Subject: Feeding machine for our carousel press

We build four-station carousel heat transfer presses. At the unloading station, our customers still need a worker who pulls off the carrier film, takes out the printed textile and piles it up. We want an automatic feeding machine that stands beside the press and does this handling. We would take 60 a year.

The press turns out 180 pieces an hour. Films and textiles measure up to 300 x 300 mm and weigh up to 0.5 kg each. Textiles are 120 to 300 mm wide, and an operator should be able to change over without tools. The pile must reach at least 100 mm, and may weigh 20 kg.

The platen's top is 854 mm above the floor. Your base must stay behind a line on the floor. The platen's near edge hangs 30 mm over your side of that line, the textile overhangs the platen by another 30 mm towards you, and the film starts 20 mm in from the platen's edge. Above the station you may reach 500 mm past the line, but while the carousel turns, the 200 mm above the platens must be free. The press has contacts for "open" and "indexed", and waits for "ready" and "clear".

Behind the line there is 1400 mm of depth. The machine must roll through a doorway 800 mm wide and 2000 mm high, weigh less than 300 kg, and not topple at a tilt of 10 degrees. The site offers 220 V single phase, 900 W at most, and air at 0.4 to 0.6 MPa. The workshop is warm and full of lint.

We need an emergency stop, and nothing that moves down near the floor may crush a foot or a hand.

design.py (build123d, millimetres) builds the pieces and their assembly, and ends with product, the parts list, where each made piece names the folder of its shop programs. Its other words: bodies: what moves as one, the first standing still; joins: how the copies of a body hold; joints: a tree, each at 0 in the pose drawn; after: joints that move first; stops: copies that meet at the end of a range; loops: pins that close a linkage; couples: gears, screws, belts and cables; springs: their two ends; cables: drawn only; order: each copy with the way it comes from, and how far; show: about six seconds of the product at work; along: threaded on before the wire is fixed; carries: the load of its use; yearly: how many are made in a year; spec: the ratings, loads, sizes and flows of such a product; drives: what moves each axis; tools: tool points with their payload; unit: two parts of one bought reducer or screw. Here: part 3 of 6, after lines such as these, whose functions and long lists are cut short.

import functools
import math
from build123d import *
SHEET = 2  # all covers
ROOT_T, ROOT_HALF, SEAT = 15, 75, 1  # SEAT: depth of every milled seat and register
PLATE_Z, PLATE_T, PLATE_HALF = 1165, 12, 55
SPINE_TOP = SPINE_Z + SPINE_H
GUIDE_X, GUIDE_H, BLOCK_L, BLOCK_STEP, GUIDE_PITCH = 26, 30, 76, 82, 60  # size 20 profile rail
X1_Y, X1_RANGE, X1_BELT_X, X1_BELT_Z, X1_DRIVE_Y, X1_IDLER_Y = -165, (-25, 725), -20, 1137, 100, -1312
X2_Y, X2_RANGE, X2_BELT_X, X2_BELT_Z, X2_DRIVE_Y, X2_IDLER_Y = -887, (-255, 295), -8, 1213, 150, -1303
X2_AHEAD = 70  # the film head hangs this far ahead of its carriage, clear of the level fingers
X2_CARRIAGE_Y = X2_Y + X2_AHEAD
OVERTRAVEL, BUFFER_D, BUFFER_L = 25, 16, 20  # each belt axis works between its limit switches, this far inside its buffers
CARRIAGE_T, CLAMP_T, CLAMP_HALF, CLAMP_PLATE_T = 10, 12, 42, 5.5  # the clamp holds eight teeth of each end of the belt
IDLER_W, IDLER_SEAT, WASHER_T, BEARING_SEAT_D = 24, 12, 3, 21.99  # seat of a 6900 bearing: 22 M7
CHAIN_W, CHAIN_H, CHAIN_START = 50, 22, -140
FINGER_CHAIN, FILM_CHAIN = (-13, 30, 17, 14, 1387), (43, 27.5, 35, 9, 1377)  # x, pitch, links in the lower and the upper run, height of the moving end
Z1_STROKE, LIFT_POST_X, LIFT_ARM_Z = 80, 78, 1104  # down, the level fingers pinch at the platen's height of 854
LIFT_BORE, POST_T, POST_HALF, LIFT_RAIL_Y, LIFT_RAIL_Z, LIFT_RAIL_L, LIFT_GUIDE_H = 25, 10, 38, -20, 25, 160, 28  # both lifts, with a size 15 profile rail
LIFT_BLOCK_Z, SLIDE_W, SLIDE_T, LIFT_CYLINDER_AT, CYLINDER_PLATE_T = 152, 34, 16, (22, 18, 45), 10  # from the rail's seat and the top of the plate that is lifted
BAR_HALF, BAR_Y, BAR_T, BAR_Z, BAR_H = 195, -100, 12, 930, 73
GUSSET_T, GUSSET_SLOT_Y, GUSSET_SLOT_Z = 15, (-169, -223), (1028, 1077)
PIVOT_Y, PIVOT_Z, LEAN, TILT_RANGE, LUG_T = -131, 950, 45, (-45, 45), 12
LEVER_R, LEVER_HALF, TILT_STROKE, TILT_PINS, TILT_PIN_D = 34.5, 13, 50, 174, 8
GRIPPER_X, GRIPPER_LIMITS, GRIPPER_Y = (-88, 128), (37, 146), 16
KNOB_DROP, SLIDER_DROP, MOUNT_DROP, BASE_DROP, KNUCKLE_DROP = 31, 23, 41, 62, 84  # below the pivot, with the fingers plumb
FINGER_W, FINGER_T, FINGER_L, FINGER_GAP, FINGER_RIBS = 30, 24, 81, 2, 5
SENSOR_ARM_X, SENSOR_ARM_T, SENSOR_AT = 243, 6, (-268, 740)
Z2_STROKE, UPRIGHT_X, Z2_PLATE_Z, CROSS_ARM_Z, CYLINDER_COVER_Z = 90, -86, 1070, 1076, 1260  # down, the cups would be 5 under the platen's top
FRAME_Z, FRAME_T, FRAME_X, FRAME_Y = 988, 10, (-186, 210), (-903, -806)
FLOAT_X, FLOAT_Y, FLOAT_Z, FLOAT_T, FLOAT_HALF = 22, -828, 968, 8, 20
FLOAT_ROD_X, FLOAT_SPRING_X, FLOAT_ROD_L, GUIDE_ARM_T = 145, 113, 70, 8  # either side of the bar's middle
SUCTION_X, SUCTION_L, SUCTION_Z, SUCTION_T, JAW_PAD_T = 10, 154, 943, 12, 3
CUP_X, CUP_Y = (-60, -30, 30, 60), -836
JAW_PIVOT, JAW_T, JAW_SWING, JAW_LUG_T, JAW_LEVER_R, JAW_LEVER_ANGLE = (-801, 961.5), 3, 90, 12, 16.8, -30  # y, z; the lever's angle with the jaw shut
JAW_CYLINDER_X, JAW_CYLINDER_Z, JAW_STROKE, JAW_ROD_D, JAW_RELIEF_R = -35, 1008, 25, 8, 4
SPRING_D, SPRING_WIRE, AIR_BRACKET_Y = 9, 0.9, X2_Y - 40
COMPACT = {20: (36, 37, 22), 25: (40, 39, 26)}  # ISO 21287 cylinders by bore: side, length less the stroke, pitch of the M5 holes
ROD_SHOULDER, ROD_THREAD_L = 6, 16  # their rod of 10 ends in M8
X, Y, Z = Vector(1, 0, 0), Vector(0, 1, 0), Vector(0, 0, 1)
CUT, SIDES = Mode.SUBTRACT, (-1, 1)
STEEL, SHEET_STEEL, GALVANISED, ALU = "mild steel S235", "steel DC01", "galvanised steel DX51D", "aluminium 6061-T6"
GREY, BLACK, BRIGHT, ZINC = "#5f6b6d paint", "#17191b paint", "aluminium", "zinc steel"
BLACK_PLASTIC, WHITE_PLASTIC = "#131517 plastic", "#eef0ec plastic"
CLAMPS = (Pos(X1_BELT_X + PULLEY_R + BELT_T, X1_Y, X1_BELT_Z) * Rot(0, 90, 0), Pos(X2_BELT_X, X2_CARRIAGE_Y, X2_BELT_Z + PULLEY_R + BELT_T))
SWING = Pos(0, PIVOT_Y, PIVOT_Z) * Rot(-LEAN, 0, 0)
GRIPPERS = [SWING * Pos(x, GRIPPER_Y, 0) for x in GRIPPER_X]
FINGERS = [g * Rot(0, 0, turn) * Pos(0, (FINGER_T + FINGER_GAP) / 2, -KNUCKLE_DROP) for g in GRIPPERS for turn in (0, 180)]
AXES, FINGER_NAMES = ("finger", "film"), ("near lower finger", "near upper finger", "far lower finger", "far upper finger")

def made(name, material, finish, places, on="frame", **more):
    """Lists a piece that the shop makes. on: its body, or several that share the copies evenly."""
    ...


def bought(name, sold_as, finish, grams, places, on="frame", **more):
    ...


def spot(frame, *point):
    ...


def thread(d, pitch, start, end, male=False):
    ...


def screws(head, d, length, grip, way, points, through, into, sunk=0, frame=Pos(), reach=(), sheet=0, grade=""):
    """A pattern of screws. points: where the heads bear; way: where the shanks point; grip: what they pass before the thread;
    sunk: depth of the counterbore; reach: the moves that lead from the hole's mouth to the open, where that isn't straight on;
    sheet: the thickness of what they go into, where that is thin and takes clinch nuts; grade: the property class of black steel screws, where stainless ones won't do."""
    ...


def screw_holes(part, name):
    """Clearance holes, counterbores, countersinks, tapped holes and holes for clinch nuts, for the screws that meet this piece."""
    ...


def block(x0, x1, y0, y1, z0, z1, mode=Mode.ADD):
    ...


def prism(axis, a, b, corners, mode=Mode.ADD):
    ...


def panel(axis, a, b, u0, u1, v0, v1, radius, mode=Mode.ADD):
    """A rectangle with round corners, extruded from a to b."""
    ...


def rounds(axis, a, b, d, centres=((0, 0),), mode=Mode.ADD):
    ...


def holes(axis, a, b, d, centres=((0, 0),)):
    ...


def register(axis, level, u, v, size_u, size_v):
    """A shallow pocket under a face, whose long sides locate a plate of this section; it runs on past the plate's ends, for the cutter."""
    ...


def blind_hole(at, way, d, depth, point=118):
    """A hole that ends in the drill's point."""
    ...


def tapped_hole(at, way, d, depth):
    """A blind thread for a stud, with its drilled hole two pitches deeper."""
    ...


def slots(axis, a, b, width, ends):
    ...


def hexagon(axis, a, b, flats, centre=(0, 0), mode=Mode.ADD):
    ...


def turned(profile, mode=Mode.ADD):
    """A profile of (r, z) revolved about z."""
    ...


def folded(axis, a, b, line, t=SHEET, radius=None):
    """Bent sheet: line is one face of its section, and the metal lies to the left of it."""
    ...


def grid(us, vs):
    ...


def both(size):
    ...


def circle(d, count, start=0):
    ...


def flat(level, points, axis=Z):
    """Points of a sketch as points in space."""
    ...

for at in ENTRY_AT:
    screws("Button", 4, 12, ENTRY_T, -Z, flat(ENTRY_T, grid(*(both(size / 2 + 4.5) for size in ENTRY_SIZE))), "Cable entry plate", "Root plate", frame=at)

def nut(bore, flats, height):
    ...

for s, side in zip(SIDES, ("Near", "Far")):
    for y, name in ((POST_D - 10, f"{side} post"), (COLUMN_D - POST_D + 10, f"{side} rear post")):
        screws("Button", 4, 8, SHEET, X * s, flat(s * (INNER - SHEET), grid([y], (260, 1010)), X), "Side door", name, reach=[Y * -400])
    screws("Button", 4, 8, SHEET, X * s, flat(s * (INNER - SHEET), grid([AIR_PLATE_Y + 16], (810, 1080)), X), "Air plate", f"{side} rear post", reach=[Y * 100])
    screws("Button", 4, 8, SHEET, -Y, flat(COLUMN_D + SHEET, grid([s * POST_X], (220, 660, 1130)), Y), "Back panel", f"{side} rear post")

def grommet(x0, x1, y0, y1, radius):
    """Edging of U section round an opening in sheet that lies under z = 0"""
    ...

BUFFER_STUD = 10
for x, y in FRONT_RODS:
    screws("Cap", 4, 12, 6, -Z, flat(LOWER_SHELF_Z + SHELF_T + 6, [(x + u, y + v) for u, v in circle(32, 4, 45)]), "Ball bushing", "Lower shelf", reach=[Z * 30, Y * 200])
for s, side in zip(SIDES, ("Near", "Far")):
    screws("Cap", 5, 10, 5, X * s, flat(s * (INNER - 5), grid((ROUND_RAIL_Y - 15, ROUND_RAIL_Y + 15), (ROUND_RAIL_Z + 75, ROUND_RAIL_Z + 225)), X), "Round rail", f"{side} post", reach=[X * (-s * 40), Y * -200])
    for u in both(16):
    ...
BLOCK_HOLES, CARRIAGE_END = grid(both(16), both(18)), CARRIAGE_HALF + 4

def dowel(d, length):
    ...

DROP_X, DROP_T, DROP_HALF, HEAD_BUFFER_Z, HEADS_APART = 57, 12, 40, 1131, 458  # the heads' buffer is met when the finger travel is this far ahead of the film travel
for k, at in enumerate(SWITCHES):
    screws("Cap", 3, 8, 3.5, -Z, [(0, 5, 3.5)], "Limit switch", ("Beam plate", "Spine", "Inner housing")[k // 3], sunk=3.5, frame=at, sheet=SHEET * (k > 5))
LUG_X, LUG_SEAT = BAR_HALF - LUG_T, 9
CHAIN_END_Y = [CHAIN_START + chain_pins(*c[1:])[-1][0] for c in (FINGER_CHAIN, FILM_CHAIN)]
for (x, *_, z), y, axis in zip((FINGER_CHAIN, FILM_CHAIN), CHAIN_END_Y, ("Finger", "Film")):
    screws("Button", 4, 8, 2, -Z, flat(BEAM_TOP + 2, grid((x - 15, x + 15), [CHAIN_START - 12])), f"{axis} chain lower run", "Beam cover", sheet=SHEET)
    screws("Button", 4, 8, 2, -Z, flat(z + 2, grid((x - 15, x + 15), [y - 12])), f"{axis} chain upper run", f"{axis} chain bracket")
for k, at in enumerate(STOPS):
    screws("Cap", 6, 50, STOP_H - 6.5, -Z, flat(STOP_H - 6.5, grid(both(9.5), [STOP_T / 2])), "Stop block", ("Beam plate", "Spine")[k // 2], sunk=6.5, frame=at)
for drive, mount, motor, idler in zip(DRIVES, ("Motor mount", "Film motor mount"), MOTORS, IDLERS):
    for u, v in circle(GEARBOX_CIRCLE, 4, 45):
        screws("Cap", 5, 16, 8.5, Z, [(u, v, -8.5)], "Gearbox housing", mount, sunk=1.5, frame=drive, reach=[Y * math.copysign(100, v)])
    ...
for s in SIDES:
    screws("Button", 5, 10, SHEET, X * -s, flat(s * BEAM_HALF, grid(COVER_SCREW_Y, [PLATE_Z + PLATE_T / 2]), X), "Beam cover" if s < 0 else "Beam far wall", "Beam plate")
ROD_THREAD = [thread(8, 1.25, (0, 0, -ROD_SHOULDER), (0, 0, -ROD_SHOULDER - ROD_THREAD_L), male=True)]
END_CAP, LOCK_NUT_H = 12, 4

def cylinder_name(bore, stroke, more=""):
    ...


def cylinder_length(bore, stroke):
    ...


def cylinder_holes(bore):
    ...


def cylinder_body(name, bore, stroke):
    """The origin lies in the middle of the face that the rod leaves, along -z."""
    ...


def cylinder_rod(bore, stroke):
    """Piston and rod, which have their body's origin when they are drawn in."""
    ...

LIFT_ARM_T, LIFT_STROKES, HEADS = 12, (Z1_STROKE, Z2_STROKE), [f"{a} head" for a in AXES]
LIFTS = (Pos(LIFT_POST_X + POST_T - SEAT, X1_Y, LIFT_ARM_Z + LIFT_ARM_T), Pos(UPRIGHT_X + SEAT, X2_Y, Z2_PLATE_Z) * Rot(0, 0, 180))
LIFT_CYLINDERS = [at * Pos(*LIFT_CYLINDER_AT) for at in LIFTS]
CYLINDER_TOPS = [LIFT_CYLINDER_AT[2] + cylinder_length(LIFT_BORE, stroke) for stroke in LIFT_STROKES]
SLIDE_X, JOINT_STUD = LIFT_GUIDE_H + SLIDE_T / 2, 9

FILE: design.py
def lift_seats(k):
    """On the face of a post that stands in the lift's frame: the rail's seat, and the groove that bears the cylinder's plate."""
    edge = LIFT_RAIL_Y - 7.5
    panel(X, 0, SEAT, edge, edge + 16, LIFT_RAIL_Z - 6, LIFT_RAIL_Z + LIFT_RAIL_L + 12, 4.5, CUT)
    register(X, SEAT, LIFT_CYLINDER_AT[1], CYLINDER_TOPS[k] + CYLINDER_PLATE_T / 2, COMPACT[LIFT_BORE][0], CYLINDER_PLATE_T)


def lifted(t):
    """In the top of a plate that stands in the lift's frame: the slide's register and the floating joint's thread."""
    register(Z, 0, SLIDE_X, LIFT_RAIL_Y, SLIDE_T, SLIDE_W)
    holes(Z, -t, 0, 8, [LIFT_CYLINDER_AT[:2]])


def joint_thread(t):
    return [thread(8, 1.25, (*LIFT_CYLINDER_AT[:2], 0), (*LIFT_CYLINDER_AT[:2], -t))]


for at, top, axis, post_name, plate, t in zip(LIFTS, CYLINDER_TOPS, ("Finger", "Film"), ("Lift post", "Upright"), ("Lift arm", "Lift plate"), (LIFT_ARM_T, 10)):
    x, y, _ = LIFT_CYLINDER_AT
    screws("Cap", 4, 16, 9.7, -X, flat(9.7, grid([LIFT_RAIL_Y], range(LIFT_RAIL_Z + 20, LIFT_RAIL_Z + LIFT_RAIL_L, GUIDE_PITCH)), X), "Lift rail", post_name, sunk=5.3, frame=at)
    screws("Cap", 4, 20, SLIDE_T, -X, flat(LIFT_GUIDE_H + SLIDE_T, [(LIFT_RAIL_Y + u, LIFT_BLOCK_Z + v) for u, v in grid(both(13), both(13))], X), "Lift slide", "Lift rail block", frame=at,
           grade="12.9")  # tightened to 4 N m on dry faces: their grip keeps the head plumb when its carriage brakes
    screws("Button", 5, 16, CYLINDER_PLATE_T, -Z, flat(top + CYLINDER_PLATE_T, [(x + u, y + v) for u, v in cylinder_holes(LIFT_BORE)]), "Cylinder plate", f"{axis} lift cylinder", frame=at)
    screws("Cap", 5, 16, 3.5, X, flat(-3.5, grid((y - 5.5, y + 5.5), [top + CYLINDER_PLATE_T / 2]), X), post_name, "Cylinder plate", sunk=5.5, frame=at)
    screws("Cap", 6, 25, t - SEAT, Z, flat(-t, grid([SLIDE_X], (LIFT_RAIL_Y - 9, LIFT_RAIL_Y + 9))), plate, "Lift slide", frame=at)


# ======================================================================= Finger head

X1_PLATE_Z, CHAIN_BRACKET_T = PLATE_Z + SEAT - GUIDE_H - CARRIAGE_T, 4
CHAIN_BRACKET_Z, HANGER_T, HANGER_H = [c[-1] - CHAIN_BRACKET_T for c in (FINGER_CHAIN, FILM_CHAIN)], 20, 38
BAR_BACK, LEVER_Z, TILT_EYE_Y = BAR_Y + BAR_T, PIVOT_Z - LEVER_R, PIVOT_Y + TILT_PINS
LEVER_PIN = (LEVER_R * math.sin(math.radians(LEAN)), 10 - LEVER_R * math.cos(math.radians(LEAN)))  # y, z from the lever's foot
TAIL_Y, TAIL_Z = TILT_EYE_Y - 11, (945, 972)  # end of the gusset


@made("Finger carriage", ALU, BRIGHT, Pos(GUIDE_X, X1_Y, X1_PLATE_Z), "finger carriage")
def make_finger_carriage():
    edge, notch, post, end = -22, CLAMPS[0].position.X + CLAMP_T - GUIDE_X, LIFT_POST_X - GUIDE_X, CARRIAGE_END
    nose, tip = DROP_X + DROP_T - GUIDE_X, X2_CARRIAGE_Y + DROP_HALF + BUFFER_L + HEADS_APART - X1_Y  # meets the film carriage's buffer
    side = [(notch, CLAMP_HALF + 5, 3.5), (edge, CLAMP_HALF + 5), (edge, end, 3)]
    with BuildPart() as part:
        prism(Z, 0, CARRIAGE_T, [*side, (22, end, 3), (post - 5, POST_HALF, 7), (post + POST_T, POST_HALF), (post + POST_T, -POST_HALF), (nose, -POST_HALF, 4.5), (nose, tip, 1), (nose - 15, tip, 1), (nose - 15, -end, 4.5),
                                 *[(u, -v, *rest) for u, v, *rest in side[::-1]]])
        block(post, post + POST_T, -POST_HALF - 10, POST_HALF + 10, CARRIAGE_T - SEAT, CARRIAGE_T, CUT)  # the post's register
        screw_holes(part, "Finger carriage")
    return part.part


@made("Lift post", ALU, BLACK, LIFTS[0], "finger carriage")
def make_lift_post():
    w, foot, top = POST_HALF, *(z - LIFTS[0].position.Z for z in (X1_PLATE_Z + CARRIAGE_T - SEAT, CHAIN_BRACKET_Z[0]))
    shoulder = LIFT_RAIL_Z + LIFT_RAIL_L + 2
    with BuildPart() as part:
        prism(X, SEAT - POST_T, SEAT, [(-w, foot), (w, foot), (w, shoulder, 3), (-w, shoulder, 7), (-w, top), (-85, top), (-85, 140, 10), (-w, 80, 10)])
        lift_seats(0)
        screw_holes(part, "Lift post")
    return part.part


@made("Finger chain bracket", STEEL, GREY, Pos(FINGER_CHAIN[0], CHAIN_END_Y[0], CHAIN_BRACKET_Z[0]), "finger carriage")
def make_finger_chain_bracket():
    with BuildPart() as part:
        panel(Z, 0, CHAIN_BRACKET_T, -CHAIN_W / 2, LIFT_POST_X + 11 - FINGER_CHAIN[0], -24, 30, 3)
        screw_holes(part, "Finger chain bracket")
    return part.part


@made("Lift arm", ALU, BRIGHT, LIFTS[0], "finger head", threads=joint_thread(LIFT_ARM_T))
def make_lift_arm():  # ends beside the gusset, which can so be set 29 higher in its slots
    near, far, w = GUSSET_T / 2 + 1 - LIFTS[0].position.X, SLIDE_X + 14, POST_HALF
    with BuildPart() as part:
        prism(Z, -LIFT_ARM_T, 0, [(near, w, 3), (near, -75, 3), (-17, -75, 3), (far, -w - 10, 3), (far, w, 3)])
        lifted(LIFT_ARM_T)
        screw_holes(part, "Lift arm")
    return part.part


@made("Hanger", ALU, BRIGHT, Pos(GUSSET_T / 2, sum(GUSSET_SLOT_Y) / 2, LIFT_ARM_Z), "finger head")
def make_hanger():
    with BuildPart() as part:
        block(0, HANGER_T, -44, 44, -HANGER_H, 0)
        screw_holes(part, "Hanger")
    return part.part


@made("Gusset", ALU, BRIGHT, Pos(0, BAR_BACK, PIVOT_Z), "finger head")
def make_gusset():
    tail, t, (low, high) = TAIL_Y - BAR_BACK, GUSSET_T / 2, (z - PIVOT_Z for z in TAIL_Z)
    slot_ends = [[(y - BAR_BACK, z - PIVOT_Z) for z in GUSSET_SLOT_Z] for y in GUSSET_SLOT_Y]
    with BuildPart() as part:
        prism(X, -t, t, [(-151, 58), (-151, 138), (-70, 138), (10, 80), (28, 45, 10),
                         (tail, high), (tail, low), (0, low), (0, 58, 4.5)])
        slots(X, -t, t, 7, slot_ends)
        screw_holes(part, "Gusset")
    return part.part


@made("Cross bar", ALU, BRIGHT, Pos(0, BAR_Y, BAR_Z), "finger head")
def make_cross_bar():
    with BuildPart() as part:
        prism(Y, 0, BAR_T, [(-BAR_HALF, 0), (-15, 0), (-15, 11, 4.5), (15, 11, 4.5), (15, 0), (BAR_HALF, 0), (BAR_HALF, BAR_H), (-BAR_HALF, BAR_H)])
        for s in SIDES:
            panel(Y, 0, SEAT, s * LUG_X, s * (BAR_HALF + 10), -10, 2 * (PIVOT_Z - BAR_Z) + 5, 4.5, CUT)  # the lugs' registers
        screw_holes(part, "Cross bar")
    return part.part

@made("Lug", ALU, BRIGHT, [Pos(s * LUG_X, PIVOT_Y, PIVOT_Z) * Rot(0, 90 - s * 90, 0) for s in SIDES], "finger head")
def make_lug():
    foot, h = BAR_Y + SEAT - PIVOT_Y, PIVOT_Z - BAR_Z
    with BuildPart() as part:
        prism(X, 0, LUG_T, [(foot, -h), (foot, h), (-15, h), (-21, h - 6), (-21, 6 - h), (-15, -h)])
        holes(X, 0, LUG_T, 19)
        holes(X, LUG_T - LUG_SEAT, LUG_T, BEARING_SEAT_D)
        screw_holes(part, "Lug")
    return part.part


SWING_HALF, PIVOT_SCREW_X = LUG_X - 1, BAR_HALF - LUG_SEAT + 6


@bought("Pivot screw", "low-head shoulder screw 10 x 9.5, M8 x 12", "steel", 13, [Pos(s * PIVOT_SCREW_X, PIVOT_Y, PIVOT_Z) * Rot(0, s * 90, 0) for s in SIDES], "swing bar",
        threads=[thread(8, 1.25, (0, 0, -9.5), (0, 0, -21.5), male=True)])
def make_pivot_screw():  # clamps the bearing's inner ring and its spacer to the swing bar
    with BuildPart() as part:
        turned([(0, 3), (6.3, 3), (6.75, 2.5), (6.75, 0), (4.99, 0), (4.99, -9.5), (4, -9.5), (4, -21), (3.5, -21.5), (0, -21.5)])
        hexagon(Z, 0, 3, 4, mode=CUT)
    return part.part


@made("Pivot spacer", "free-cutting steel 11SMnPb30", "blackened steel", [Pos(s * SWING_HALF, PIVOT_Y, PIVOT_Z) * Rot(0, s * 90, 0) for s in SIDES], "swing bar")
def make_pivot_spacer():
    length = BAR_HALF - LUG_SEAT - SWING_HALF
    with BuildPart() as part:
        rounds(Z, 0, length, 13.5)
        holes(Z, 0, length, 10.2)
    return part.part


@made("Swing bar", ALU, BLACK, SWING, "swing bar", threads=[thread(8, 1.25, (s * SWING_HALF, 0, 0), (s * (SWING_HALF - 14), 0, 0)) for s in SIDES])
def make_swing_bar():
    h = SWING_HALF
    with BuildPart() as part:
        prism(Z, -10, 10, [(-h, -20), (h, -20), (h, 26), (10, 26), (10, 13, 4.5), (-10, 13, 4.5), (-10, 26), (-h, 26)])
        for s in SIDES:
            holes(X, s * h, s * (h - 14), 8)
            holes(X, s * h, s * (h - 17), 6.8)
        screw_holes(part, "Swing bar")
    return part.part


@made("Slotted bar", STEEL, "#39434a paint", SWING * Pos(0, -20, 0), "swing bar")
def make_slotted_bar():
    reach = GRIPPER_LIMITS[1] - 0.25
    with BuildPart() as part:
        panel(Y, -3, 0, -SWING_HALF, SWING_HALF, -KNOB_DROP - 11, 8, 3)
        slots(Y, -3, 0, 6.5, [((-reach, -KNOB_DROP), (reach, -KNOB_DROP))])
        screw_holes(part, "Slotted bar")
    return part.part


LEVER_AT, EYE_W, EYE_R, FORK_T, CLEVIS_L = SWING * Pos(0, 0, -10), 16, 9, 10, 32  # eye and clevis of a 20 bore cylinder


@made("Tilt lever", "steel C45", "blackened steel", LEVER_AT, "swing bar")
def make_tilt_lever():  # its tongue takes the rod's clevis
    (y, z), h, t = LEVER_PIN, LEVER_HALF, TILT_PIN_D / 2 - 0.1
    with BuildPart() as part:
        prism(Z, z - 8, 0, [(-h, -17), (h, -17), (h, 8), (t, 8, 4.5), (t, y + 8), (-t, y + 8), (-t, 8, 4.5), (-h, 8)])
        block(-h, h, 14, y + 8, -3, 0, CUT)
        holes(X, -h, h, TILT_PIN_D, [LEVER_PIN])
        screw_holes(part, "Tilt lever")
    return part.part


@made("Tilt fork", ALU, BRIGHT, Pos(0, TILT_EYE_Y, LEVER_Z), "finger head")
def make_tilt_fork():  # holds the cylinder's eye
    foot, gap, h, top = TAIL_Y - TILT_EYE_Y, EYE_W / 2 + 0.1, EYE_W / 2 + 6, TAIL_Z[1] - LEVER_Z
    with BuildPart() as part:
        prism(Y, foot, foot + FORK_T, [(-h, -EYE_R), (-gap, -EYE_R), (-gap, EYE_R + 5, 4.5), (gap, EYE_R + 5, 4.5), (gap, -EYE_R), (h, -EYE_R), (h, top, 3), (-h, top, 3)])
        for s in SIDES:
            block(s * gap, s * h, foot + FORK_T, EYE_R, -EYE_R, EYE_R)
        holes(X, -h, h, TILT_PIN_D)
        screw_holes(part, "Tilt fork")
    return part.part


@bought("Tilt pin", "coiled spring pin ISO 8750, 8 x 28", "steel", 8, Pos(-14, TILT_EYE_Y, LEVER_Z) * Rot(0, 90, 0), "finger head")
def make_tilt_pin():  # a coil that springs out in its holes; drawn solid and squeezed
    return dowel(TILT_PIN_D + 0.04, 28)


TILT_CYLINDER, SWIVEL_L = cylinder_name(20, TILT_STROKE, ", pilot check valves and swivel flange"), 20
TILT_L = cylinder_length(20, TILT_STROKE)
TILT_FACE = Pos(0, TILT_EYE_Y - SWIVEL_L - TILT_L, LEVER_Z) * Rot(-90, 0, 0)
TILT_ROD_AT = TILT_FACE * Pos(0, 0, -TILT_STROKE / 2)


@bought("Tilt cylinder", TILT_CYLINDER, BLACK, 230, TILT_FACE, "tilt cylinder")
def make_tilt_cylinder():
    eye = TILT_L + SWIVEL_L
    with BuildPart() as part:
        add(cylinder_body("Tilt cylinder", 20, TILT_STROKE))
        panel(Z, TILT_L, TILT_L + 6, -17, 17, -17, 17, 4)
        block(-EYE_W / 2, EYE_W / 2, -EYE_R + 1, EYE_R - 1, TILT_L + 6, eye)
        rounds(X, -EYE_W / 2, EYE_W / 2, 2 * EYE_R, [(0, eye)])
        holes(X, -EYE_W, EYE_W, TILT_PIN_D + 0.1, [(0, eye)])
    return part.part


@bought("Tilt rod", TILT_CYLINDER, "steel", 62, TILT_ROD_AT, "tilt rod", threads=ROD_THREAD)
def make_tilt_rod():
    return cylinder_rod(20, TILT_STROKE)


CLEVIS, CLEVIS_AT = "rod clevis ISO 8140 M8, with its pin of 8", TILT_ROD_AT * Pos(0, 0, -ROD_SHOULDER - LOCK_NUT_H - CLEVIS_L)


@bought("Rod clevis", CLEVIS, ZINC, 38, CLEVIS_AT, "tilt rod", threads=[thread(8, 1.25, (0, 0, CLEVIS_L), (0, 0, CLEVIS_L / 2))])
def make_rod_clevis():
    with BuildPart() as part:
        prism(X, -8, 8, [(-8, CLEVIS_L - 12), (-8, -10, 7), (8, -10, 7), (8, CLEVIS_L - 12)])
        rounds(Z, CLEVIS_L - 12, CLEVIS_L, 14)
        block(-4, 4, -8, 8, -10, CLEVIS_L / 2, CUT)
        holes(Z, CLEVIS_L / 2, CLEVIS_L, 8)
        holes(X, -8, 8, TILT_PIN_D)
    return part.part


@bought("Clevis pin", CLEVIS, ZINC, 9, CLEVIS_AT * Rot(0, 90, 0), "tilt rod")
def make_clevis_pin():
    r = TILT_PIN_D / 2 - 0.03
    with BuildPart() as part:
        turned([(0, -10.5), (r - 0.5, -10.5), (r, -10), (r, -8.8), (3, -8.8), (3, -8.05), (r, -8.05), (r, 8), (5.5, 8), (5.5, 9.5), (0, 9.5)])
    return part.part


@bought("Clevis clip", "retaining washer DIN 6799, 6", "blackened steel", 0.3, CLEVIS_AT * Rot(0, 90, 0) * Pos(0, 0, -8.8) * Rot(0, 0, 180), "tilt rod")
def make_clevis_clip():
    with BuildPart() as part:
        rounds(Z, 0, 0.7, 12.3)
        holes(Z, 0, 0.7, 6)
        prism(Z, 0, 0.7, [(-2.63, 0), (2.63, 0), (2.63, 2), (4, 7), (-4, 7), (-2.63, 2)], CUT)
    return part.part


def small_profile(play):
    side = [(6 + play, 0), (6 + play, -3.5 - play), (4.8 + play, -5), (6 + play, -6.5 + play), (6 + play, -8 - play)]
    return side + [(-u, v) for u, v in side[::-1]]


SMALL_RAIL_L, SMALL_RAIL_X, SLIDERS = 160, 91, ("near gripper", "far gripper")


@bought("Gripper rail", "miniature profile rail MGN12 x 160", "steel", 100, [SWING * Pos(s * SMALL_RAIL_X, GRIPPER_Y, -10) for s in SIDES], "swing bar")
def make_gripper_rail():
    with BuildPart() as part:
        prism(X, -SMALL_RAIL_L / 2, SMALL_RAIL_L / 2, small_profile(0))
        screw_holes(part, "Gripper rail")
    return part.part


@bought("Gripper rail block", "miniature rail block MGN12H, size 12", "steel", 54, [g * Pos(0, 0, -10) for g in GRIPPERS], SLIDERS)
def make_gripper_rail_block():
    with BuildPart() as part:
        block(-22.5, 22.5, -13.5, 13.5, 10 - SLIDER_DROP, -3)
        prism(X, -23, 23, small_profile(0.05), CUT)
        screw_holes(part, "Gripper rail block")
    return part.part


@made("Slider", ALU, BRIGHT, [g * Pos(0, 0, -SLIDER_DROP) for g in GRIPPERS], SLIDERS)
def make_slider():
    with BuildPart() as part:
        block(-24, 24, -20 - GRIPPER_Y, 22, SLIDER_DROP - MOUNT_DROP, 0)
        holes(Y, -20 - GRIPPER_Y, -4 - GRIPPER_Y, 6, [(0, SLIDER_DROP - KNOB_DROP)])
        screw_holes(part, "Slider")
    return part.part


@made("Finger mount", ALU, BRIGHT, [g * Pos(0, 0, -MOUNT_DROP) for g in GRIPPERS], SLIDERS)
def make_finger_mount():
    height, t = BASE_DROP - MOUNT_DROP, FINGER_T + FINGER_GAP / 2
    with BuildPart() as part:
        block(-24, 24, -t, t, -8, 0)
        block(-FINGER_W / 2, FINGER_W / 2, -t, t, -height, -8)
        screw_holes(part, "Finger mount")
    return part.part


@bought("Star knob", "star knob 28, M6 x 14 stud", BLACK_PLASTIC, 14, [g * Pos(0, -23 - GRIPPER_Y, -KNOB_DROP) * Rot(90, 0, 0) for g in GRIPPERS], SLIDERS,
        threads=[thread(6, 1, (0, 0, 0), (0, 0, -14), male=True)])
def make_star_knob():
    with BuildPart() as part:
        turned([(0, -14), (3, -14), (3, 0), (7, 0), (7, 9), (14, 11), (14, 20, 3), (0, 21)])
        holes(Z, 8, 22, 9, circle(32, 7))
    return part.part


FINGER = "soft pneumatic finger actuator 30 x 80, silicone bellows, -0.06 to 0.12 MPa"


@bought("Finger base", FINGER, "#c9cccb plastic", 35, FINGERS, SLIDERS, threads=[thread(5, 0.8, (0, FINGER_T / 2, 14), (0, FINGER_T / 2 - 5, 14))])
def make_finger_base():
    with BuildPart() as part:
        panel(Z, -6, KNUCKLE_DROP - BASE_DROP, -FINGER_W / 2, FINGER_W / 2, -FINGER_T / 2, FINGER_T / 2, 2)
        holes(X, 3 - FINGER_W / 2, FINGER_W / 2 - 3, 18)
        holes(Y, FINGER_T / 2 - 6, FINGER_T / 2, 5, [(0, 14)])
        screw_holes(part, "Finger base")
    return part.part


@bought("Soft finger", FINGER, "#8a9396 plastic", 40, FINGERS, FINGER_NAMES, material="silicone")
def make_soft_finger():
    inside, start = -FINGER_T / 2, -9
    pitch = (FINGER_L + start - 5) / FINGER_RIBS
    ribs = []
    for k in range(FINGER_RIBS):
        z, crest = start - k * pitch, FINGER_T / 2 + 3 - 1.5 * k
        ribs += [(0 - k * 0.6, z - 3), (crest, z - 4, 2.5), (crest, z - pitch + 1, 2.5), (-0.3 - k * 0.6, z - pitch)]
    with BuildPart() as part:
        prism(X, -FINGER_W / 2, FINGER_W / 2, [(inside, start), (4, start), *ribs, (-6, -FINGER_L, 2), (inside, -FINGER_L, 1)])
        rounds(X, 3.1 - FINGER_W / 2, FINGER_W / 2 - 3.1, 17.8)
        block(3.1 - FINGER_W / 2, FINGER_W / 2 - 3.1, -4, 4, start, 0)
    return part.part


def elbow():
    """Push-in elbow for 6 mm tube on an M5 thread that points to -z; the tube leaves along +x, 11 above the face."""
    with BuildPart() as part:
        rounds(Z, -4, 0, 5)
        hexagon(Z, 0, 4, 9)
        rounds(Z, 4, 15, 9)
        rounds(X, 0, 16, 10.5, [(0, 11)])
        rounds(X, 16, 18, 7.5, [(0, 11)])
        rounds(X, 18, 19.5, 11, [(0, 11)])
    return part.part


M5_STUB = [thread(5, 0.8, (0, 0, 0), (0, 0, -4), male=True)]
FINGER_ELBOWS = [f * Pos(0, FINGER_T / 2, 14) * Rot(-90, 0, 0) * Rot(0, 0, turn) for f, turn in zip(FINGERS, (180, 0, 0, 180))]


@bought("Finger elbow", "push-in elbow 6 mm, M5", WHITE_PLASTIC, 5, FINGER_ELBOWS, SLIDERS, threads=M5_STUB)
def make_finger_elbow():
    return elbow()


Y_FITTINGS = [Pos(-192, -176, 912) * Rot(-60, 0, 0), Pos(207, -185, 903) * Rot(-25, 0, 0),  # one for each gripper
              Pos(162, -949, 1125) * Rot(180, 0, 0)]  # for the two vacuum galleries


@bought("Y fitting", "push-in Y connector 6 mm", WHITE_PLASTIC, 6, Y_FITTINGS, (*SLIDERS, "film carriage"))
def make_y_fitting():  # hangs on its three tubes; at a gripper it goes along on the two short ones
    with BuildPart() as part:
        rounds(Z, 0, 16, 11)
        panel(Z, -4, 2, -5, 5, -10, 10, 4)
        rounds(Z, -16, -4, 10.5, grid([0], both(6)))
    return part.part


@bought("Finger valve", "slim pressure and vacuum valve for soft fingers, with ejector, 24 V 1 W", "#1688d8 plastic", 60, Pos(-142, BAR_Y + BAR_T / 2, BAR_Z + BAR_H), "finger head")
def make_finger_valve():
    with BuildPart() as part:
        panel(Z, 0, 10, -45, 45, -7, 7, 1.5)
        rounds(X, -57, -45, 9, [(0, 5)])
        screw_holes(part, "Finger valve")
    return part.part


@bought("Finger valve coil", "slim pressure and vacuum valve for soft fingers, with ejector, 24 V 1 W", BLACK_PLASTIC, 25, Pos(-97, BAR_Y + BAR_T / 2, BAR_Z + BAR_H), "finger head")
def make_finger_valve_coil():
    with BuildPart() as part:
        panel(Z, 0.5, 10, 0, 56, -6, 6, 1.5)
    return part.part


@bought("Head junction box", "sensor junction box, 6 x M8 ports, 24 V", BLACK_PLASTIC, 110, Pos(-100, BAR_BACK, 983), "finger head")
def make_head_junction_box():
    with BuildPart() as part:
        panel(Y, 0, 20, -77, 77, -15, 15, 4)
        rounds(Y, 20, 28, 9, grid(range(-50, 51, 20), [0]))
        screw_holes(part, "Head junction box")
    return part.part


@made("Arm bracket", ALU, BLACK, Pos(SENSOR_ARM_X, BAR_BACK, BAR_Z), "finger head")
def make_arm_bracket():
    with BuildPart() as part:
        prism(Y, 0, BAR_T, [(0, -36), (0, 2), (-55, 20, 7), (-62, 71, 3), (-155, 71, 3), (-155, 50, 3), (-70, -5, 7), (-20, -36, 3)])
        screw_holes(part, "Arm bracket")
    return part.part


@made("Sensor arm", "structural steel S355", BLACK, Pos(SENSOR_ARM_X, BAR_BACK, BAR_Z), "finger head")
def make_sensor_arm():
    y, z = SENSOR_AT[0] - BAR_BACK, SENSOR_AT[1] - BAR_Z
    with BuildPart() as part:
        with BuildSketch(Plane.YZ):
            with BuildLine():
                Polyline((-30, -40), (14, -40), (14, 2), (-35, 2))
                ThreePointArc((-35, 2), (-143, -47), (-199, -160))
                Line((-199, -160), (y - 21, z - 3))
                ThreePointArc((y - 21, z - 3), (y, z - 24), (y + 22, z - 3))
                Line((y + 22, z - 3), (-155, -168))
                ThreePointArc((-155, -168), (-112, -84), (-30, -40))
            make_face()
        extrude(amount=SENSOR_ARM_T)
        slots(X, 0, SENSOR_ARM_T, 12.4, [((y, z), (y + 17, z + 76))])
        holes(X, 0, SENSOR_ARM_T, 4, [(-131, -78)])
        screw_holes(part, "Sensor arm")
    return part.part


EDGE_SENSOR = Pos(SENSOR_ARM_X, *SENSOR_AT) * Rot(0, 90, 0)


@bought("Edge sensor", "photoelectric sensor M12, 24 V NPN", "#f0b419 plastic", 25, EDGE_SENSOR, "finger head", threads=[thread(12, 1, (0, 0, -18), (0, 0, 28), male=True)])
def make_edge_sensor():
    with BuildPart() as part:
        turned([(0, -27), (5.3, -27), (5.3, -18), (6, -18), (6, 28), (4.5, 28), (4.5, 44), (0, 44)])
    return part.part


@bought("Sensor nut", "ISO4035 M12x1", BLACK_PLASTIC, 0, [EDGE_SENSOR * Pos(0, 0, z) for z in (-6, SENSOR_ARM_T)], "finger head")
def make_sensor_nut():
    return nut(12, 18, 6)


screws("Cap", 5, 20, CARRIAGE_T - SEAT, Z, flat(X1_PLATE_Z, grid([LIFT_POST_X + POST_T / 2], range(X1_Y - 30, X1_Y + 31, 20))), "Finger carriage", "Lift post")
screws("Button", 4, 12, CHAIN_BRACKET_T, -Z, flat(FINGER_CHAIN[-1], grid([LIFT_POST_X + 5], (X1_Y - 48, X1_Y - 72))), "Finger chain bracket", "Lift post")
screws("Countersunk", 6, 25, LIFT_ARM_T, -Z, flat(LIFT_ARM_Z + LIFT_ARM_T, grid([(GUSSET_T + HANGER_T) / 2], (-160, -182, -210))), "Lift arm", "Hanger")
screws("Washer", 6, 25, GUSSET_T, X, flat(-GUSSET_T / 2, grid(GUSSET_SLOT_Y, GUSSET_SLOT_Z[1:]), X), "Gusset", "Hanger")
screws("Cap", 6, 20, 5.5, Y, flat(BAR_BACK - 5.5, grid([0], (BAR_Z + 38, BAR_Z + 61)), Y), "Cross bar", "Gusset", sunk=6.5)
screws("Cap", 4, 16, 7.5, Y, flat(BAR_BACK - 7.5, grid((-169, -100, -31), [983]), Y), "Cross bar", "Head junction box", sunk=4.5)
screws("Cap", 5, 16, 6.5, Y, flat(BAR_BACK - 6.5, grid((99, 168), [993]), Y), "Cross bar", "Arm bracket", sunk=5.5)
screws("Cap", 5, 16, SENSOR_ARM_T, -X, flat(SENSOR_ARM_X + SENSOR_ARM_T, grid([BAR_BACK + BAR_T / 2], (BAR_Z - 8, BAR_Z - 28)), X), "Sensor arm", "Arm bracket")
screws("Cap", 4, 16, 7.5 - SEAT, -Y, flat(BAR_Y + 7.5, grid(both(LUG_X + LUG_T / 2), (PIVOT_Z - 13, PIVOT_Z + 13)), Y), "Cross bar", "Lug", sunk=4.5)
screws("Cap", 3, 12, 6.5, -Z, flat(BAR_Z + BAR_H + 6.5, grid((-178, -112), [BAR_Y + BAR_T / 2])), "Finger valve", "Cross bar", sunk=3.5)
screws("Button", 4, 12, 3, Y, flat(-23, grid((-150, -50, 50, 150), [0]), Y), "Slotted bar", "Swing bar", frame=SWING)
screws("Cap", 3, 8, 3.5, Z, flat(-13.5, grid([s * SMALL_RAIL_X + x for s in SIDES for x in range(-75, 76, 50)], [GRIPPER_Y])), "Gripper rail", "Swing bar", sunk=4.5, frame=SWING)
screws("Cap", 5, 25, 15, Z, flat(-15, grid(both(6.5), [-4.5])), "Tilt lever", "Swing bar", sunk=8 - LEVER_PIN[1] - 15, frame=LEVER_AT)
screws("Cap", 5, 16, 4.5, -Y, flat(TAIL_Y + 4.5, grid([0], (TAIL_Z[0] + 6, TAIL_Z[1] - 7)), Y), "Tilt fork", "Gusset", sunk=5.5)
for at in GRIPPERS:
    screws("Cap", 3, 12, 9, Z, flat(-SLIDER_DROP - 9, grid(both(10), both(10))), "Slider", "Gripper rail block", sunk=9, frame=at)
    screws("Cap", 4, 16, 8, Z, flat(-MOUNT_DROP - 8, grid(both(19.5), both(12))), "Finger mount", "Slider", frame=at)
for at in FINGERS:
    screws("Cap", 4, 16, 9, -Z, flat(KNUCKLE_DROP - BASE_DROP + 9, grid(both(8), [0])), "Finger mount", "Finger base", sunk=12, frame=at)


# ======================================================================= Film head

X2_PLATE_Z, CROSS_ARM_T, UPRIGHT_HALF, LIFT_PLATE_T = SPINE_TOP - SEAT + GUIDE_H, 12, 39, 10
DROP_FOOT_HALF, DROP_HEEL = 35, 12  # the heel reaches this far below the heads' buffer
CROSS_ARM_TOP, LIFT_PLATE_Z, FRAME_TOP = CROSS_ARM_Z + CROSS_ARM_T, Z2_PLATE_Z - LIFT_PLATE_T, FRAME_Z + FRAME_T
CHAIN_POST_AT, HANGER_AT, HANGER_SIZE = (100, X2_Y + 32), (-101, X2_Y + 1), (26, 24)


@made("Film carriage", ALU, BRIGHT, Pos(GUIDE_X, X2_CARRIAGE_Y, X2_PLATE_Z), "film carriage")
def make_film_carriage():
    drop = DROP_X - GUIDE_X
    side = [(X2_BELT_X - 19 - GUIDE_X, CLAMP_HALF + 5, 3), (-22, CARRIAGE_END, 3), (22, CARRIAGE_END, 3), (drop + DROP_T, 45, 3)]
    with BuildPart() as part:
        prism(Z, 0, CARRIAGE_T, side + [(u, -v, r) for u, v, r in side[::-1]])
        block(drop, drop + DROP_T, -CARRIAGE_END, CARRIAGE_END, 0, SEAT, CUT)  # the drop plate's register
        screw_holes(part, "Film carriage")
    return part.part


@made("Drop plate", ALU, BRIGHT, Pos(DROP_X + DROP_T / 2, X2_CARRIAGE_Y, HEAD_BUFFER_Z), "film carriage", threads=[thread(6, 1, (0, DROP_HALF, 0), (0, DROP_HALF - BUFFER_STUD - 2, 0))])
def make_drop_plate():  # cranked forward inside the beam, from the carriage to the cross arm; its heel bears the heads' buffer
    w, foot, top = DROP_HALF, CROSS_ARM_TOP - SEAT - HEAD_BUFFER_Z, X2_PLATE_Z + SEAT - HEAD_BUFFER_Z
    front, back = (y - X2_AHEAD for y in both(DROP_FOOT_HALF))
    with BuildPart() as part:
        prism(X, -DROP_T / 2, DROP_T / 2, [(front, foot), (back, foot), (back, -DROP_HEEL, 7), (w, -DROP_HEEL), (w, top), (-w, top), (front, DROP_HEEL, 10)])
        tapped_hole((0, DROP_HALF, 0), -Y, 6, BUFFER_STUD + 2)
        screw_holes(part, "Drop plate")
    return part.part


GAP_SWITCH = Pos(DROP_X, X2_CARRIAGE_Y + DROP_HALF, HEAD_BUFFER_Z)


@bought("Gap switch", "photoelectric switch 11 x 20 x 31 with background suppression, set to 55, 24 V NPN", "#2b2e33 plastic", 20, GAP_SWITCH, "film carriage")
def make_gap_switch():  # sees the finger carriage 25 before the heads' buffer, and stops both drives from closing in
    with BuildPart() as part:
        panel(X, -11, 0, -31, 0, -10, 10, 1.5)
        screw_holes(part, "Gap switch")
    return part.part


@made("Cross arm", ALU, BRIGHT, Pos(0, X2_Y, CROSS_ARM_Z), "film carriage")
def make_cross_arm():
    w, end = X2_Y - AIR_BRACKET_Y, CHAIN_POST_AT[0] + 12
    with BuildPart() as part:
        prism(Z, 0, CROSS_ARM_T, [(UPRIGHT_X, 1 - w), (UPRIGHT_X + 12, 1 - w), (UPRIGHT_X + 20, -w), (end, -w, 3), (end, w, 3), (UPRIGHT_X, w)])
        panel(Z, 0, CROSS_ARM_T, -55, 40, -18, 18, 10, CUT)
        for x0, x1 in ((UPRIGHT_X, UPRIGHT_X + POST_T), (DROP_X - 0.05, DROP_X + DROP_T + 0.05)):  # registers of the upright and the drop plate
            block(x0, x1, -w, w, CROSS_ARM_T - SEAT, CROSS_ARM_T, CUT)
        screw_holes(part, "Cross arm")
    return part.part


@made("Chain post", ALU, GREY, Pos(*CHAIN_POST_AT, CROSS_ARM_TOP), "film carriage")
def make_chain_post():
    with BuildPart() as part:
        block(-10, 10, -5, 5, 0, CHAIN_BRACKET_Z[1] - CROSS_ARM_TOP)
        screw_holes(part, "Chain post")
    return part.part


@made("Film chain bracket", STEEL, GREY, Pos(FILM_CHAIN[0], CHAIN_END_Y[1], CHAIN_BRACKET_Z[1]), "film carriage")
def make_film_chain_bracket():
    with BuildPart() as part:
        panel(Z, 0, CHAIN_BRACKET_T, -CHAIN_W / 2, CHAIN_POST_AT[0] + 12 - FILM_CHAIN[0], -24, 10, 3)
        screw_holes(part, "Film chain bracket")
    return part.part


@made("Upright", ALU, BRIGHT, LIFTS[1], "film carriage")
def make_upright():
    with BuildPart() as part:
        block(SEAT - POST_T, SEAT, -UPRIGHT_HALF, UPRIGHT_HALF, CROSS_ARM_TOP - SEAT - Z2_PLATE_Z, CYLINDER_COVER_Z - SHEET - Z2_PLATE_Z)
        lift_seats(1)
        screw_holes(part, "Upright")
    return part.part


COVER_AT, COVER_WAY = Pos(UPRIGHT_X + POST_T, X2_Y, CYLINDER_COVER_Z), (-70, -53, -68, -42, 7)


@made("Cylinder cover", SHEET_STEEL, GREY, COVER_AT, "film carriage")
def make_cylinder_cover():
    w, depth, height, bend = UPRIGHT_HALF + SHEET, 80, 145, 2 * SHEET
    with BuildPart() as part:
        folded(Z, -height, -bend, [(40 - depth, w), (-depth, w), (-depth, -w), (0, -w)])
        folded(Y, bend - w, w - bend, [(0, 0), (-depth, 0), (-depth, -20)])
        block(bend + 0.5 - depth, 0, -w, w, -SHEET, 0)  # the lid reaches over the sides
        block(-57, 0, -w, SHEET - w, -height - 50, -height)  # apron in front of the rod
        panel(Y, w - SHEET, w, *COVER_WAY, CUT)  # air tubes
        screw_holes(part, "Cylinder cover")
    return part.part


@bought("Cover grommet", "rubber grommet strip for 2 mm sheet, 74 long", "black rubber", 2, COVER_AT * Pos(0, UPRIGHT_HALF, 0) * Rot(90, 0, 0), "film carriage", material="rubber")
def make_cover_grommet():
    return grommet(*COVER_WAY)


@made("Lift plate", ALU, BRIGHT, LIFTS[1], "film head", threads=joint_thread(LIFT_PLATE_T))
def make_lift_plate():
    with BuildPart() as part:
        panel(Z, -LIFT_PLATE_T, 0, 3, 61, -POST_HALF, 36, 3)
        lifted(LIFT_PLATE_T)
        screw_holes(part, "Lift plate")
    return part.part


@made("Head hanger", ALU, BLACK, Pos(*HANGER_AT, FRAME_TOP), "film head")
def make_head_hanger():
    w, d = (size / 2 for size in HANGER_SIZE)
    with BuildPart() as part:
        block(-w, w, -d, d, -SEAT, LIFT_PLATE_Z - FRAME_TOP)
        screw_holes(part, "Head hanger")
    return part.part


FLOAT_TOP, FLOAT_GIVE = FLOAT_Z + FLOAT_T, FRAME_Z - FLOAT_Z - FLOAT_T
FLOAT_RODS, FLOAT_SPRINGS = (grid((FLOAT_X - x, FLOAT_X + x), [FLOAT_Y]) for x in (FLOAT_ROD_X, FLOAT_SPRING_X))
GUIDE_BLOCKS, GUIDE_BLOCK_H, SPRING_L = [Pos(x, y, FRAME_TOP) * Rot(0, 0, turn) for (x, y), turn in zip(FLOAT_RODS, (0, 180))], FLOAT_TOP + FLOAT_ROD_L - FRAME_TOP, FLOAT_ROD_L - GUIDE_ARM_T
BRACKET_Y = (FLOAT_Y + 4, FLOAT_Y + FLOAT_HALF)


@made("Head frame", ALU, BRIGHT, Pos(0, FLOAT_Y, FRAME_Z), "film head")
def make_head_frame():
    (x0, x1), (front, back, notch) = FRAME_X, (y - FLOAT_Y for y in (*FRAME_Y, BRACKET_Y[0] - 3))
    with BuildPart() as part:
        prism(Z, 0, FRAME_T, [(x0, front, 3), (x1, front, 3), (x1, back, 3), (JAW_CYLINDER_X + 22, back), (JAW_CYLINDER_X + 22, notch, 4.5), (JAW_CYLINDER_X - 22, notch, 4.5), (JAW_CYLINDER_X - 22, back), (x0, back, 3)])
        for u0, u1 in ((-65, 55), (75, 195)):
            panel(Z, 0, FRAME_T, u0, u1, front + 18, -22, 8, CUT)
        holes(Z, 0, FRAME_T, 11, [(x, 0) for x, _ in FLOAT_RODS + FLOAT_SPRINGS])
        register(Z, FRAME_T, HANGER_AT[0], HANGER_AT[1] - FLOAT_Y, *HANGER_SIZE)
        screw_holes(part, "Head frame")
    return part.part


@made("Head cover", SHEET_STEEL, GREY, Pos(FRAME_X[0] - SHEET, FRAME_Y[0] - SHEET, FRAME_Z - 6), "film head")
def make_head_cover():
    length, depth, height, box, strip, bend = FRAME_X[1] - FRAME_X[0] + 4, 103, 82, 39, 22, 2 * SHEET
    with BuildPart() as part:
        folded(Z, 0, height - bend, [(0, depth), (0, 0), (box, 0)])
        folded(Y, bend, depth, [(box, height), (0, height), (0, height - 20)])
        block(bend + 0.5, box, 0, depth, height - SHEET, height)
        prism(Y, 0, SHEET, [(box, 0), (length, 0), (length, 45, 2), (length - 40, 45, 2), (length - 40, strip, 3), (box, strip)])
        screw_holes(part, "Head cover")
    return part.part


@made("Guide block", ALU, BLACK, GUIDE_BLOCKS, "film head")
def make_guide_block():  # guides a rod of the float bar, and its arm bears a spring
    h, reach = GUIDE_BLOCK_H, FLOAT_ROD_X - FLOAT_SPRING_X
    with BuildPart() as part:
        prism(Y, -12, 12, [(-14, 0), (14, 0), (14, h - GUIDE_ARM_T, 4.5), (reach + 8, h - GUIDE_ARM_T), (reach + 8, h), (-14, h)])
        holes(Z, 0, h, 12)
        holes(Z, 0, h, 6.6, [(reach, 0)])
        screw_holes(part, "Guide block")
    return part.part


@bought("Float bush", "polymer sleeve bearing 10 x 12 x 8", "#d8c98a plastic", 1, [at * Pos(0, 0, z) for at in GUIDE_BLOCKS for z in (0, GUIDE_BLOCK_H - 8)], "film head")
def make_float_bush():
    with BuildPart() as part:
        rounds(Z, 0, 8, 12.04)  # oversize, for a 12 H7 hole
        holes(Z, 0, 8, 10.1)
    return part.part


@made("Float bar", ALU, BRIGHT, Pos(FLOAT_X, FLOAT_Y, FLOAT_Z), "film float", threads=[thread(5, 0.8, (x, 0, 0), (x, 0, FLOAT_T)) for x in both(FLOAT_SPRING_X)])
def make_float_bar():  # gives against its springs when the cups land, so that the lift's force doesn't reach them
    with BuildPart() as part:
        panel(Z, 0, FLOAT_T, -190, 168, -FLOAT_HALF, FLOAT_HALF, 2)
        holes(Z, 0, FLOAT_T, 5, grid(both(FLOAT_SPRING_X), [0]))
        screw_holes(part, "Float bar")
    return part.part


@made("Float rod", "stainless steel 303", "steel", [Pos(x, y, FLOAT_TOP) for x, y in FLOAT_RODS], "film float")
def make_float_rod():
    with BuildPart() as part:
        turned([(0, 0), (4.5, 0), (5, 0.5), (5, FLOAT_ROD_L - 0.5), (4.5, FLOAT_ROD_L), (0, FLOAT_ROD_L)])
        screw_holes(part, "Float rod")
    return part.part


def shoulder_screw(length, head_h, thread_l):
    """Shoulder of 6 from z = 0 up, and M5 below it."""
    with BuildPart() as part:
        turned([(0, -thread_l), (2, -thread_l), (2.5, 0.5 - thread_l), (2.5, 0), (2.98, 0), (2.98, length), (5, length), (5, length + head_h - 0.5), (4.5, length + head_h), (0, length + head_h)])
        hexagon(Z, length + head_h - 2, length + head_h, 3, mode=CUT)
    return part.part


@bought("Spring rod", f"shoulder screw ISO 7379, 6 x {FLOAT_ROD_L}, M5", "steel", 19, [Pos(x, y, FLOAT_TOP) for x, y in FLOAT_SPRINGS], "film float", threads=[thread(5, 0.8, (0, 0, -9.5), (0, 0, 0), male=True)])
def make_spring_rod():  # the float bar hangs on its head
    return shoulder_screw(FLOAT_ROD_L, 4.5, 9.5)


@made("Float spring", "stainless steel 304", "steel", [Pos(x, y, FLOAT_TOP) for x, y in FLOAT_SPRINGS], "film float")
def make_float_spring():  # with the bar's weight, the pair lays the cups on the film with 30 to 41 N
    with BuildPart() as part:
        rounds(Z, 0, SPRING_L, SPRING_D)
        holes(Z, 0, SPRING_L, SPRING_D - 2 * SPRING_WIRE)
    return part.part


# The cups lift the film near its rear edge; the jaw then swings in under that edge and nips it against the pad under the suction bar
JAW_AT, JAW_EAR_X, JAW_NIP = Pos(SUCTION_X, *JAW_PIVOT), SUCTION_L / 2 + 1, SUCTION_Z - JAW_PAD_T - JAW_PIVOT[1]
JAW_OPEN, JAW_BLADE = JAW_AT * Rot(JAW_SWING, 0, 0), (-17, 8, 24)  # the blade's tip, the throat of the ears and its heel, behind the pivot
JAW_PIN = (JAW_LEVER_R * math.cos(math.radians(JAW_LEVER_ANGLE)), JAW_LEVER_R * math.sin(math.radians(JAW_LEVER_ANGLE)))
JAW_LUG_X, JAW_LUG_SCREW_Y = [SUCTION_X + x for x in both((SUCTION_L - JAW_LUG_T) / 2)], (-824, -813)
JAW_SIDES = [JAW_AT * Rot(0, s * 90, 0) * Pos(0, 0, SUCTION_L / 2) for s in SIDES]

@made("Jaw lug", ALU, BLACK, [Pos(x, *JAW_PIVOT) for x in JAW_LUG_X], "film float", threads=[thread(5, 0.8, (-JAW_LUG_T / 2, 0, 0), (JAW_LUG_T / 2, 0, 0))])
def make_jaw_lug():  # spaces the suction bar from the float bar, and carries the jaw's pivot
    low, high = SUCTION_Z + SUCTION_T - JAW_PIVOT[1], FLOAT_Z - JAW_PIVOT[1]
    with BuildPart() as part:
        prism(X, -JAW_LUG_T / 2, JAW_LUG_T / 2, [(-29, low), (6, low, 3), (6, high, 3), (-29, high)])
        holes(X, -JAW_LUG_T, JAW_LUG_T, 5)
        screw_holes(part, "Jaw lug")
    return part.part


@made("Clamp jaw", STEEL, "blackened steel", JAW_OPEN, "film jaw")
def make_clamp_jaw():  # built shut; the ears rise behind the film's edge, so that the film may be wider than the jaw
    (tip, throat, heel), out, low = JAW_BLADE, JAW_EAR_X + JAW_T, JAW_NIP - JAW_T
    top = low + 2 * JAW_T + 1
    with BuildPart() as part:
        folded(Y, throat, heel, [(-out, top), (-out, low), (out, low), (out, top)], JAW_T)
        prism(Z, low, JAW_NIP, [(5 - JAW_EAR_X, throat), (5 - JAW_EAR_X, tip, 4), (JAW_EAR_X - 5, tip, 4), (JAW_EAR_X - 5, throat)])
        holes(Z, low, JAW_NIP, 2 * JAW_RELIEF_R, grid(both(JAW_EAR_X - 5), [throat - JAW_RELIEF_R]))  # round reliefs where the blade meets the ears
        for s in SIDES:
            prism(X, s * JAW_EAR_X, s * out, [(throat, top), (heel, top), (heel, -3, 3), (3, 7, 6), (-7, 7, 6.5), (-7, -7, 6.5), (throat, -13, 2)])
        holes(X, -out, out, 8)
        screw_holes(part, "Clamp jaw")
    return part.part


@bought("Jaw bush", "polymer flanged bearing 6 x 8 x 4", "#d8c98a plastic", 0.3, [at * Pos(0, 0, 0.1) for at in JAW_SIDES], "film jaw")
def make_jaw_bush():
    with BuildPart() as part:
        turned([(3.02, 0), (6, 0), (6, 0.9), (4.02, 0.9), (4.02, 4), (3.02, 4)])  # oversize, for an 8 H7 hole
    return part.part


@bought("Jaw pivot", "low-head shoulder screw 6 x 5, M5 x 8", "steel", 4, JAW_SIDES, "film float", threads=[thread(5, 0.8, (0, 0, -8), (0, 0, 0), male=True)])
def make_jaw_pivot():
    return shoulder_screw(5, 3, 8)


@made("Jaw cross rod", "stainless steel 303", "steel", JAW_OPEN * Pos(-JAW_EAR_X, *JAW_PIN) * Rot(0, 90, 0), "film jaw")
def make_jaw_cross_rod():  # drives both ears
    r, length = JAW_ROD_D / 2, 2 * JAW_EAR_X
    with BuildPart() as part:
        turned([(0, 0), (r - 0.3, 0), (r, 0.3), (r, length - 0.3), (r - 0.3, length), (0, length)])
        screw_holes(part, "Jaw cross rod")
    return part.part


JAW_CYLINDER, JAW_FACE = cylinder_name(20, JAW_STROKE), Pos(JAW_CYLINDER_X, JAW_PIVOT[0] + JAW_PIN[0], JAW_CYLINDER_Z)
JAW_PIN_AT = spot(JAW_OPEN, JAW_CYLINDER_X - SUCTION_X, *JAW_PIN)
YOKE_AT = JAW_FACE * Pos(0, 0, -ROD_SHOULDER - LOCK_NUT_H)


@bought("Jaw cylinder", JAW_CYLINDER, BLACK, 150, JAW_FACE, "film float")
def make_jaw_cylinder():  # has 2 of its stroke left when the jaw meets the pad
    return cylinder_body("Jaw cylinder", 20, JAW_STROKE)


@bought("Jaw cylinder rod", JAW_CYLINDER, "steel", 46, JAW_FACE, "jaw rod", threads=ROD_THREAD)
def make_jaw_cylinder_rod():
    return cylinder_rod(20, JAW_STROKE)


@made("Jaw yoke", "brass C360", "brass", YOKE_AT, "jaw rod", threads=[thread(8, 1.25, (0, 0, 0), (0, 0, -16))])
def make_jaw_yoke():  # the cross rod slides in its slot
    pin, r = JAW_PIN_AT.Z - YOKE_AT.position.Z, JAW_ROD_D / 2 + 0.05
    with BuildPart() as part:
        prism(X, -6, 6, [(-15, 0), (6, 0), (6, pin - r - 5), (-15, pin - r - 5)])
        slots(X, -6, 6, 2 * r, [((JAW_PIN_AT.Y - YOKE_AT.position.Y - 0.5, pin), (10, pin))])
        holes(Z, pin, 0, 8)
    return part.part


@made("Jaw bracket", ALU, BLACK, JAW_FACE, "film float")
def make_jaw_bracket():
    (front, back), foot = (y - JAW_FACE.position.Y for y in BRACKET_Y), FLOAT_TOP - JAW_CYLINDER_Z
    with BuildPart() as part:
        prism(X, -18, 18, [(front, foot), (back, foot), (back, -8, 4.2), (18, -8), (18, 0), (front, 0)])
        holes(Z, -8, 0, 16)
        screw_holes(part, "Jaw bracket")
    return part.part


@bought("Rod nut", "ISO4035 M8", ZINC, 0, [at * Pos(0, 0, -ROD_SHOULDER - LOCK_NUT_H) for at in (*LIFT_CYLINDERS, TILT_ROD_AT, JAW_FACE)], (*HEADS, "tilt rod", "jaw rod"))
def make_rod_nut():
    return nut(8, 13, LOCK_NUT_H)


@made("Suction bar", ALU, "#eeeeea paint", Pos(SUCTION_X, CUP_Y, SUCTION_Z), "film float")
def make_suction_bar():
    half = SUCTION_L / 2
    with BuildPart() as part:
        block(-half, half, -13, 30, 0, SUCTION_T)
        for s in SIDES:  # a gallery from each end feeds two cups
            holes(X, s * half, s * (CUP_X[2] - 10), 4.2, [(0, 7.5)])
            holes(X, s * half, s * (half - 6), 5, [(0, 7.5)])
        holes(Z, 0, 5, 5, grid(CUP_X, [0]))
        for x in CUP_X:
            blind_hole((x, 0, 0), Z, 4.2, 10, 140)
        screw_holes(part, "Suction bar")
    return part.part


@made("Jaw pad", "silicone", "black rubber", Pos(SUCTION_X, JAW_PIVOT[0], SUCTION_Z), "film float")
def make_jaw_pad():  # its face lies level with the film on the cups
    with BuildPart() as part:
        panel(Z, -JAW_PAD_T, 0, -64, 64, -20, -6, 2)
    return part.part


@bought("Suction cup", "flat suction cup 22, silicone, M5", "#1d2338 plastic", 4, [Pos(SUCTION_X + x, CUP_Y, SUCTION_Z) for x in CUP_X], "film float",
        threads=[thread(5, 0.8, (0, 0, 0), (0, 0, 4), male=True)])
def make_suction_cup():
    with BuildPart() as part:
        turned([(1, 4), (2.5, 4), (2.5, 0), (6, 0), (11, -3.4), (11, -4), (10, -4), (5, -1.5), (1, -1.5)])
    return part.part


CUP_ELBOWS = [Pos(SUCTION_X + s * SUCTION_L / 2, CUP_Y, SUCTION_Z + 7.5) * Rot(0, s * 90, 0) * Rot(0, 0, -90) for s in SIDES]


@bought("Vacuum elbow", "push-in elbow 6 mm, M5", BLACK_PLASTIC, 5, CUP_ELBOWS, "film float", threads=M5_STUB)
def make_vacuum_elbow():
    return elbow()


AIR_FACE, EJECTOR_AT, FILTER_AT, MANIFOLD_AT = AIR_BRACKET_Y - SHEET, (10, 1056), (162, 1045), (104, 1056)


@made("Air bracket", SHEET_STEEL, GREY, Pos(0, AIR_BRACKET_Y, CROSS_ARM_Z), "film carriage")
def make_air_bracket():
    with BuildPart() as part:
        prism(Y, -SHEET, 0, [(-34, 12, 2), (-34, -38, 2), (120, -38, 3), (120, -42), (176, -42, 2), (176, -20, 2), (124, -20, 3), (124, 12, 2)])
        screw_holes(part, "Air bracket")
    return part.part


EJECTOR, EJECTOR_T = "multi-stage vacuum ejector with vacuum switch, blow-off valve and silencer, -85 kPa, 24 V", 24


@bought("Ejector", EJECTOR, "#b8bcb6 plastic", 210, Pos(EJECTOR_AT[0], AIR_FACE, EJECTOR_AT[1]), "film carriage")
def make_ejector():
    with BuildPart() as part:
        panel(Y, -EJECTOR_T, 0, -44, 44, -19, 19, 2)
        hexagon(Z, -27, -19, 14, (25, -12))
        rounds(Z, -38, -27, 10, [(25, -12)])
        screw_holes(part, "Ejector")
    return part.part


@bought("Ejector silencer", EJECTOR, BLACK_PLASTIC, 20, Pos(EJECTOR_AT[0] - 44, AIR_FACE - 13, EJECTOR_AT[1] + 2) * Rot(0, -90, 0), "film carriage")
def make_ejector_silencer():
    fins = [p for z in range(6, 40, 6) for p in ((11, z), (8.5, z), (8.5, z + 3), (11, z + 3))]
    with BuildPart() as part:
        turned([(0, 0), (11, 0), *fins, (11, 66, 4), (0, 66)])
    return part.part


@bought("Vacuum filter", "in-line vacuum filter 6 mm with clip", WHITE_PLASTIC, 35, Pos(FILTER_AT[0], AIR_FACE - 20, FILTER_AT[1]), "film carriage")
def make_vacuum_filter():
    side = [(0, 32), (6, 32), (7, 26), (12, 25), (12, 18), (14, 18), (14, 14), (13, 14)]
    with BuildPart() as part:
        turned(side + [(u, -v) for u, v in side[::-1]])
        block(-13, 13, 8, 20, -8, 8)
        screw_holes(part, "Vacuum filter")
    return part.part


BLUE_PORTS = grid(both(10), (-9, 12, 33))


@bought("Tube manifold", "tube manifold block, 6 x M5", "#2a2d31 paint", 90, Pos(MANIFOLD_AT[0], AIR_FACE, MANIFOLD_AT[1]), "film carriage",
        threads=[thread(5, 0.8, (u, -18, v), (u, -13, v)) for u, v in BLUE_PORTS])
def make_tube_manifold():
    with BuildPart() as part:
        panel(Y, -18, 0, -18, 18, -17, 41, 2)
        holes(Y, -18, -12, 5, BLUE_PORTS)
        screw_holes(part, "Tube manifold")
    return part.part


BLUE_ELBOWS = [Pos(MANIFOLD_AT[0] + u, AIR_FACE - 18, MANIFOLD_AT[1] + v) * Rot(90, 0, 0) * Rot(0, 0, turn) for (u, v), turn in zip(BLUE_PORTS, (200, 180, 100, -60, 25, 70))]


@bought("Blue elbow", "push-in elbow 6 mm, M5", "#2f6fc4 plastic", 5, BLUE_ELBOWS, "film carriage", threads=M5_STUB)
def make_blue_elbow():
    return elbow()


screws("Cap", 5, 20, CARRIAGE_T - SEAT, -Z, flat(X2_PLATE_Z + CARRIAGE_T, grid([DROP_X + DROP_T / 2], range(X2_CARRIAGE_Y - 30, X2_CARRIAGE_Y + 31, 30))), "Film carriage", "Drop plate")
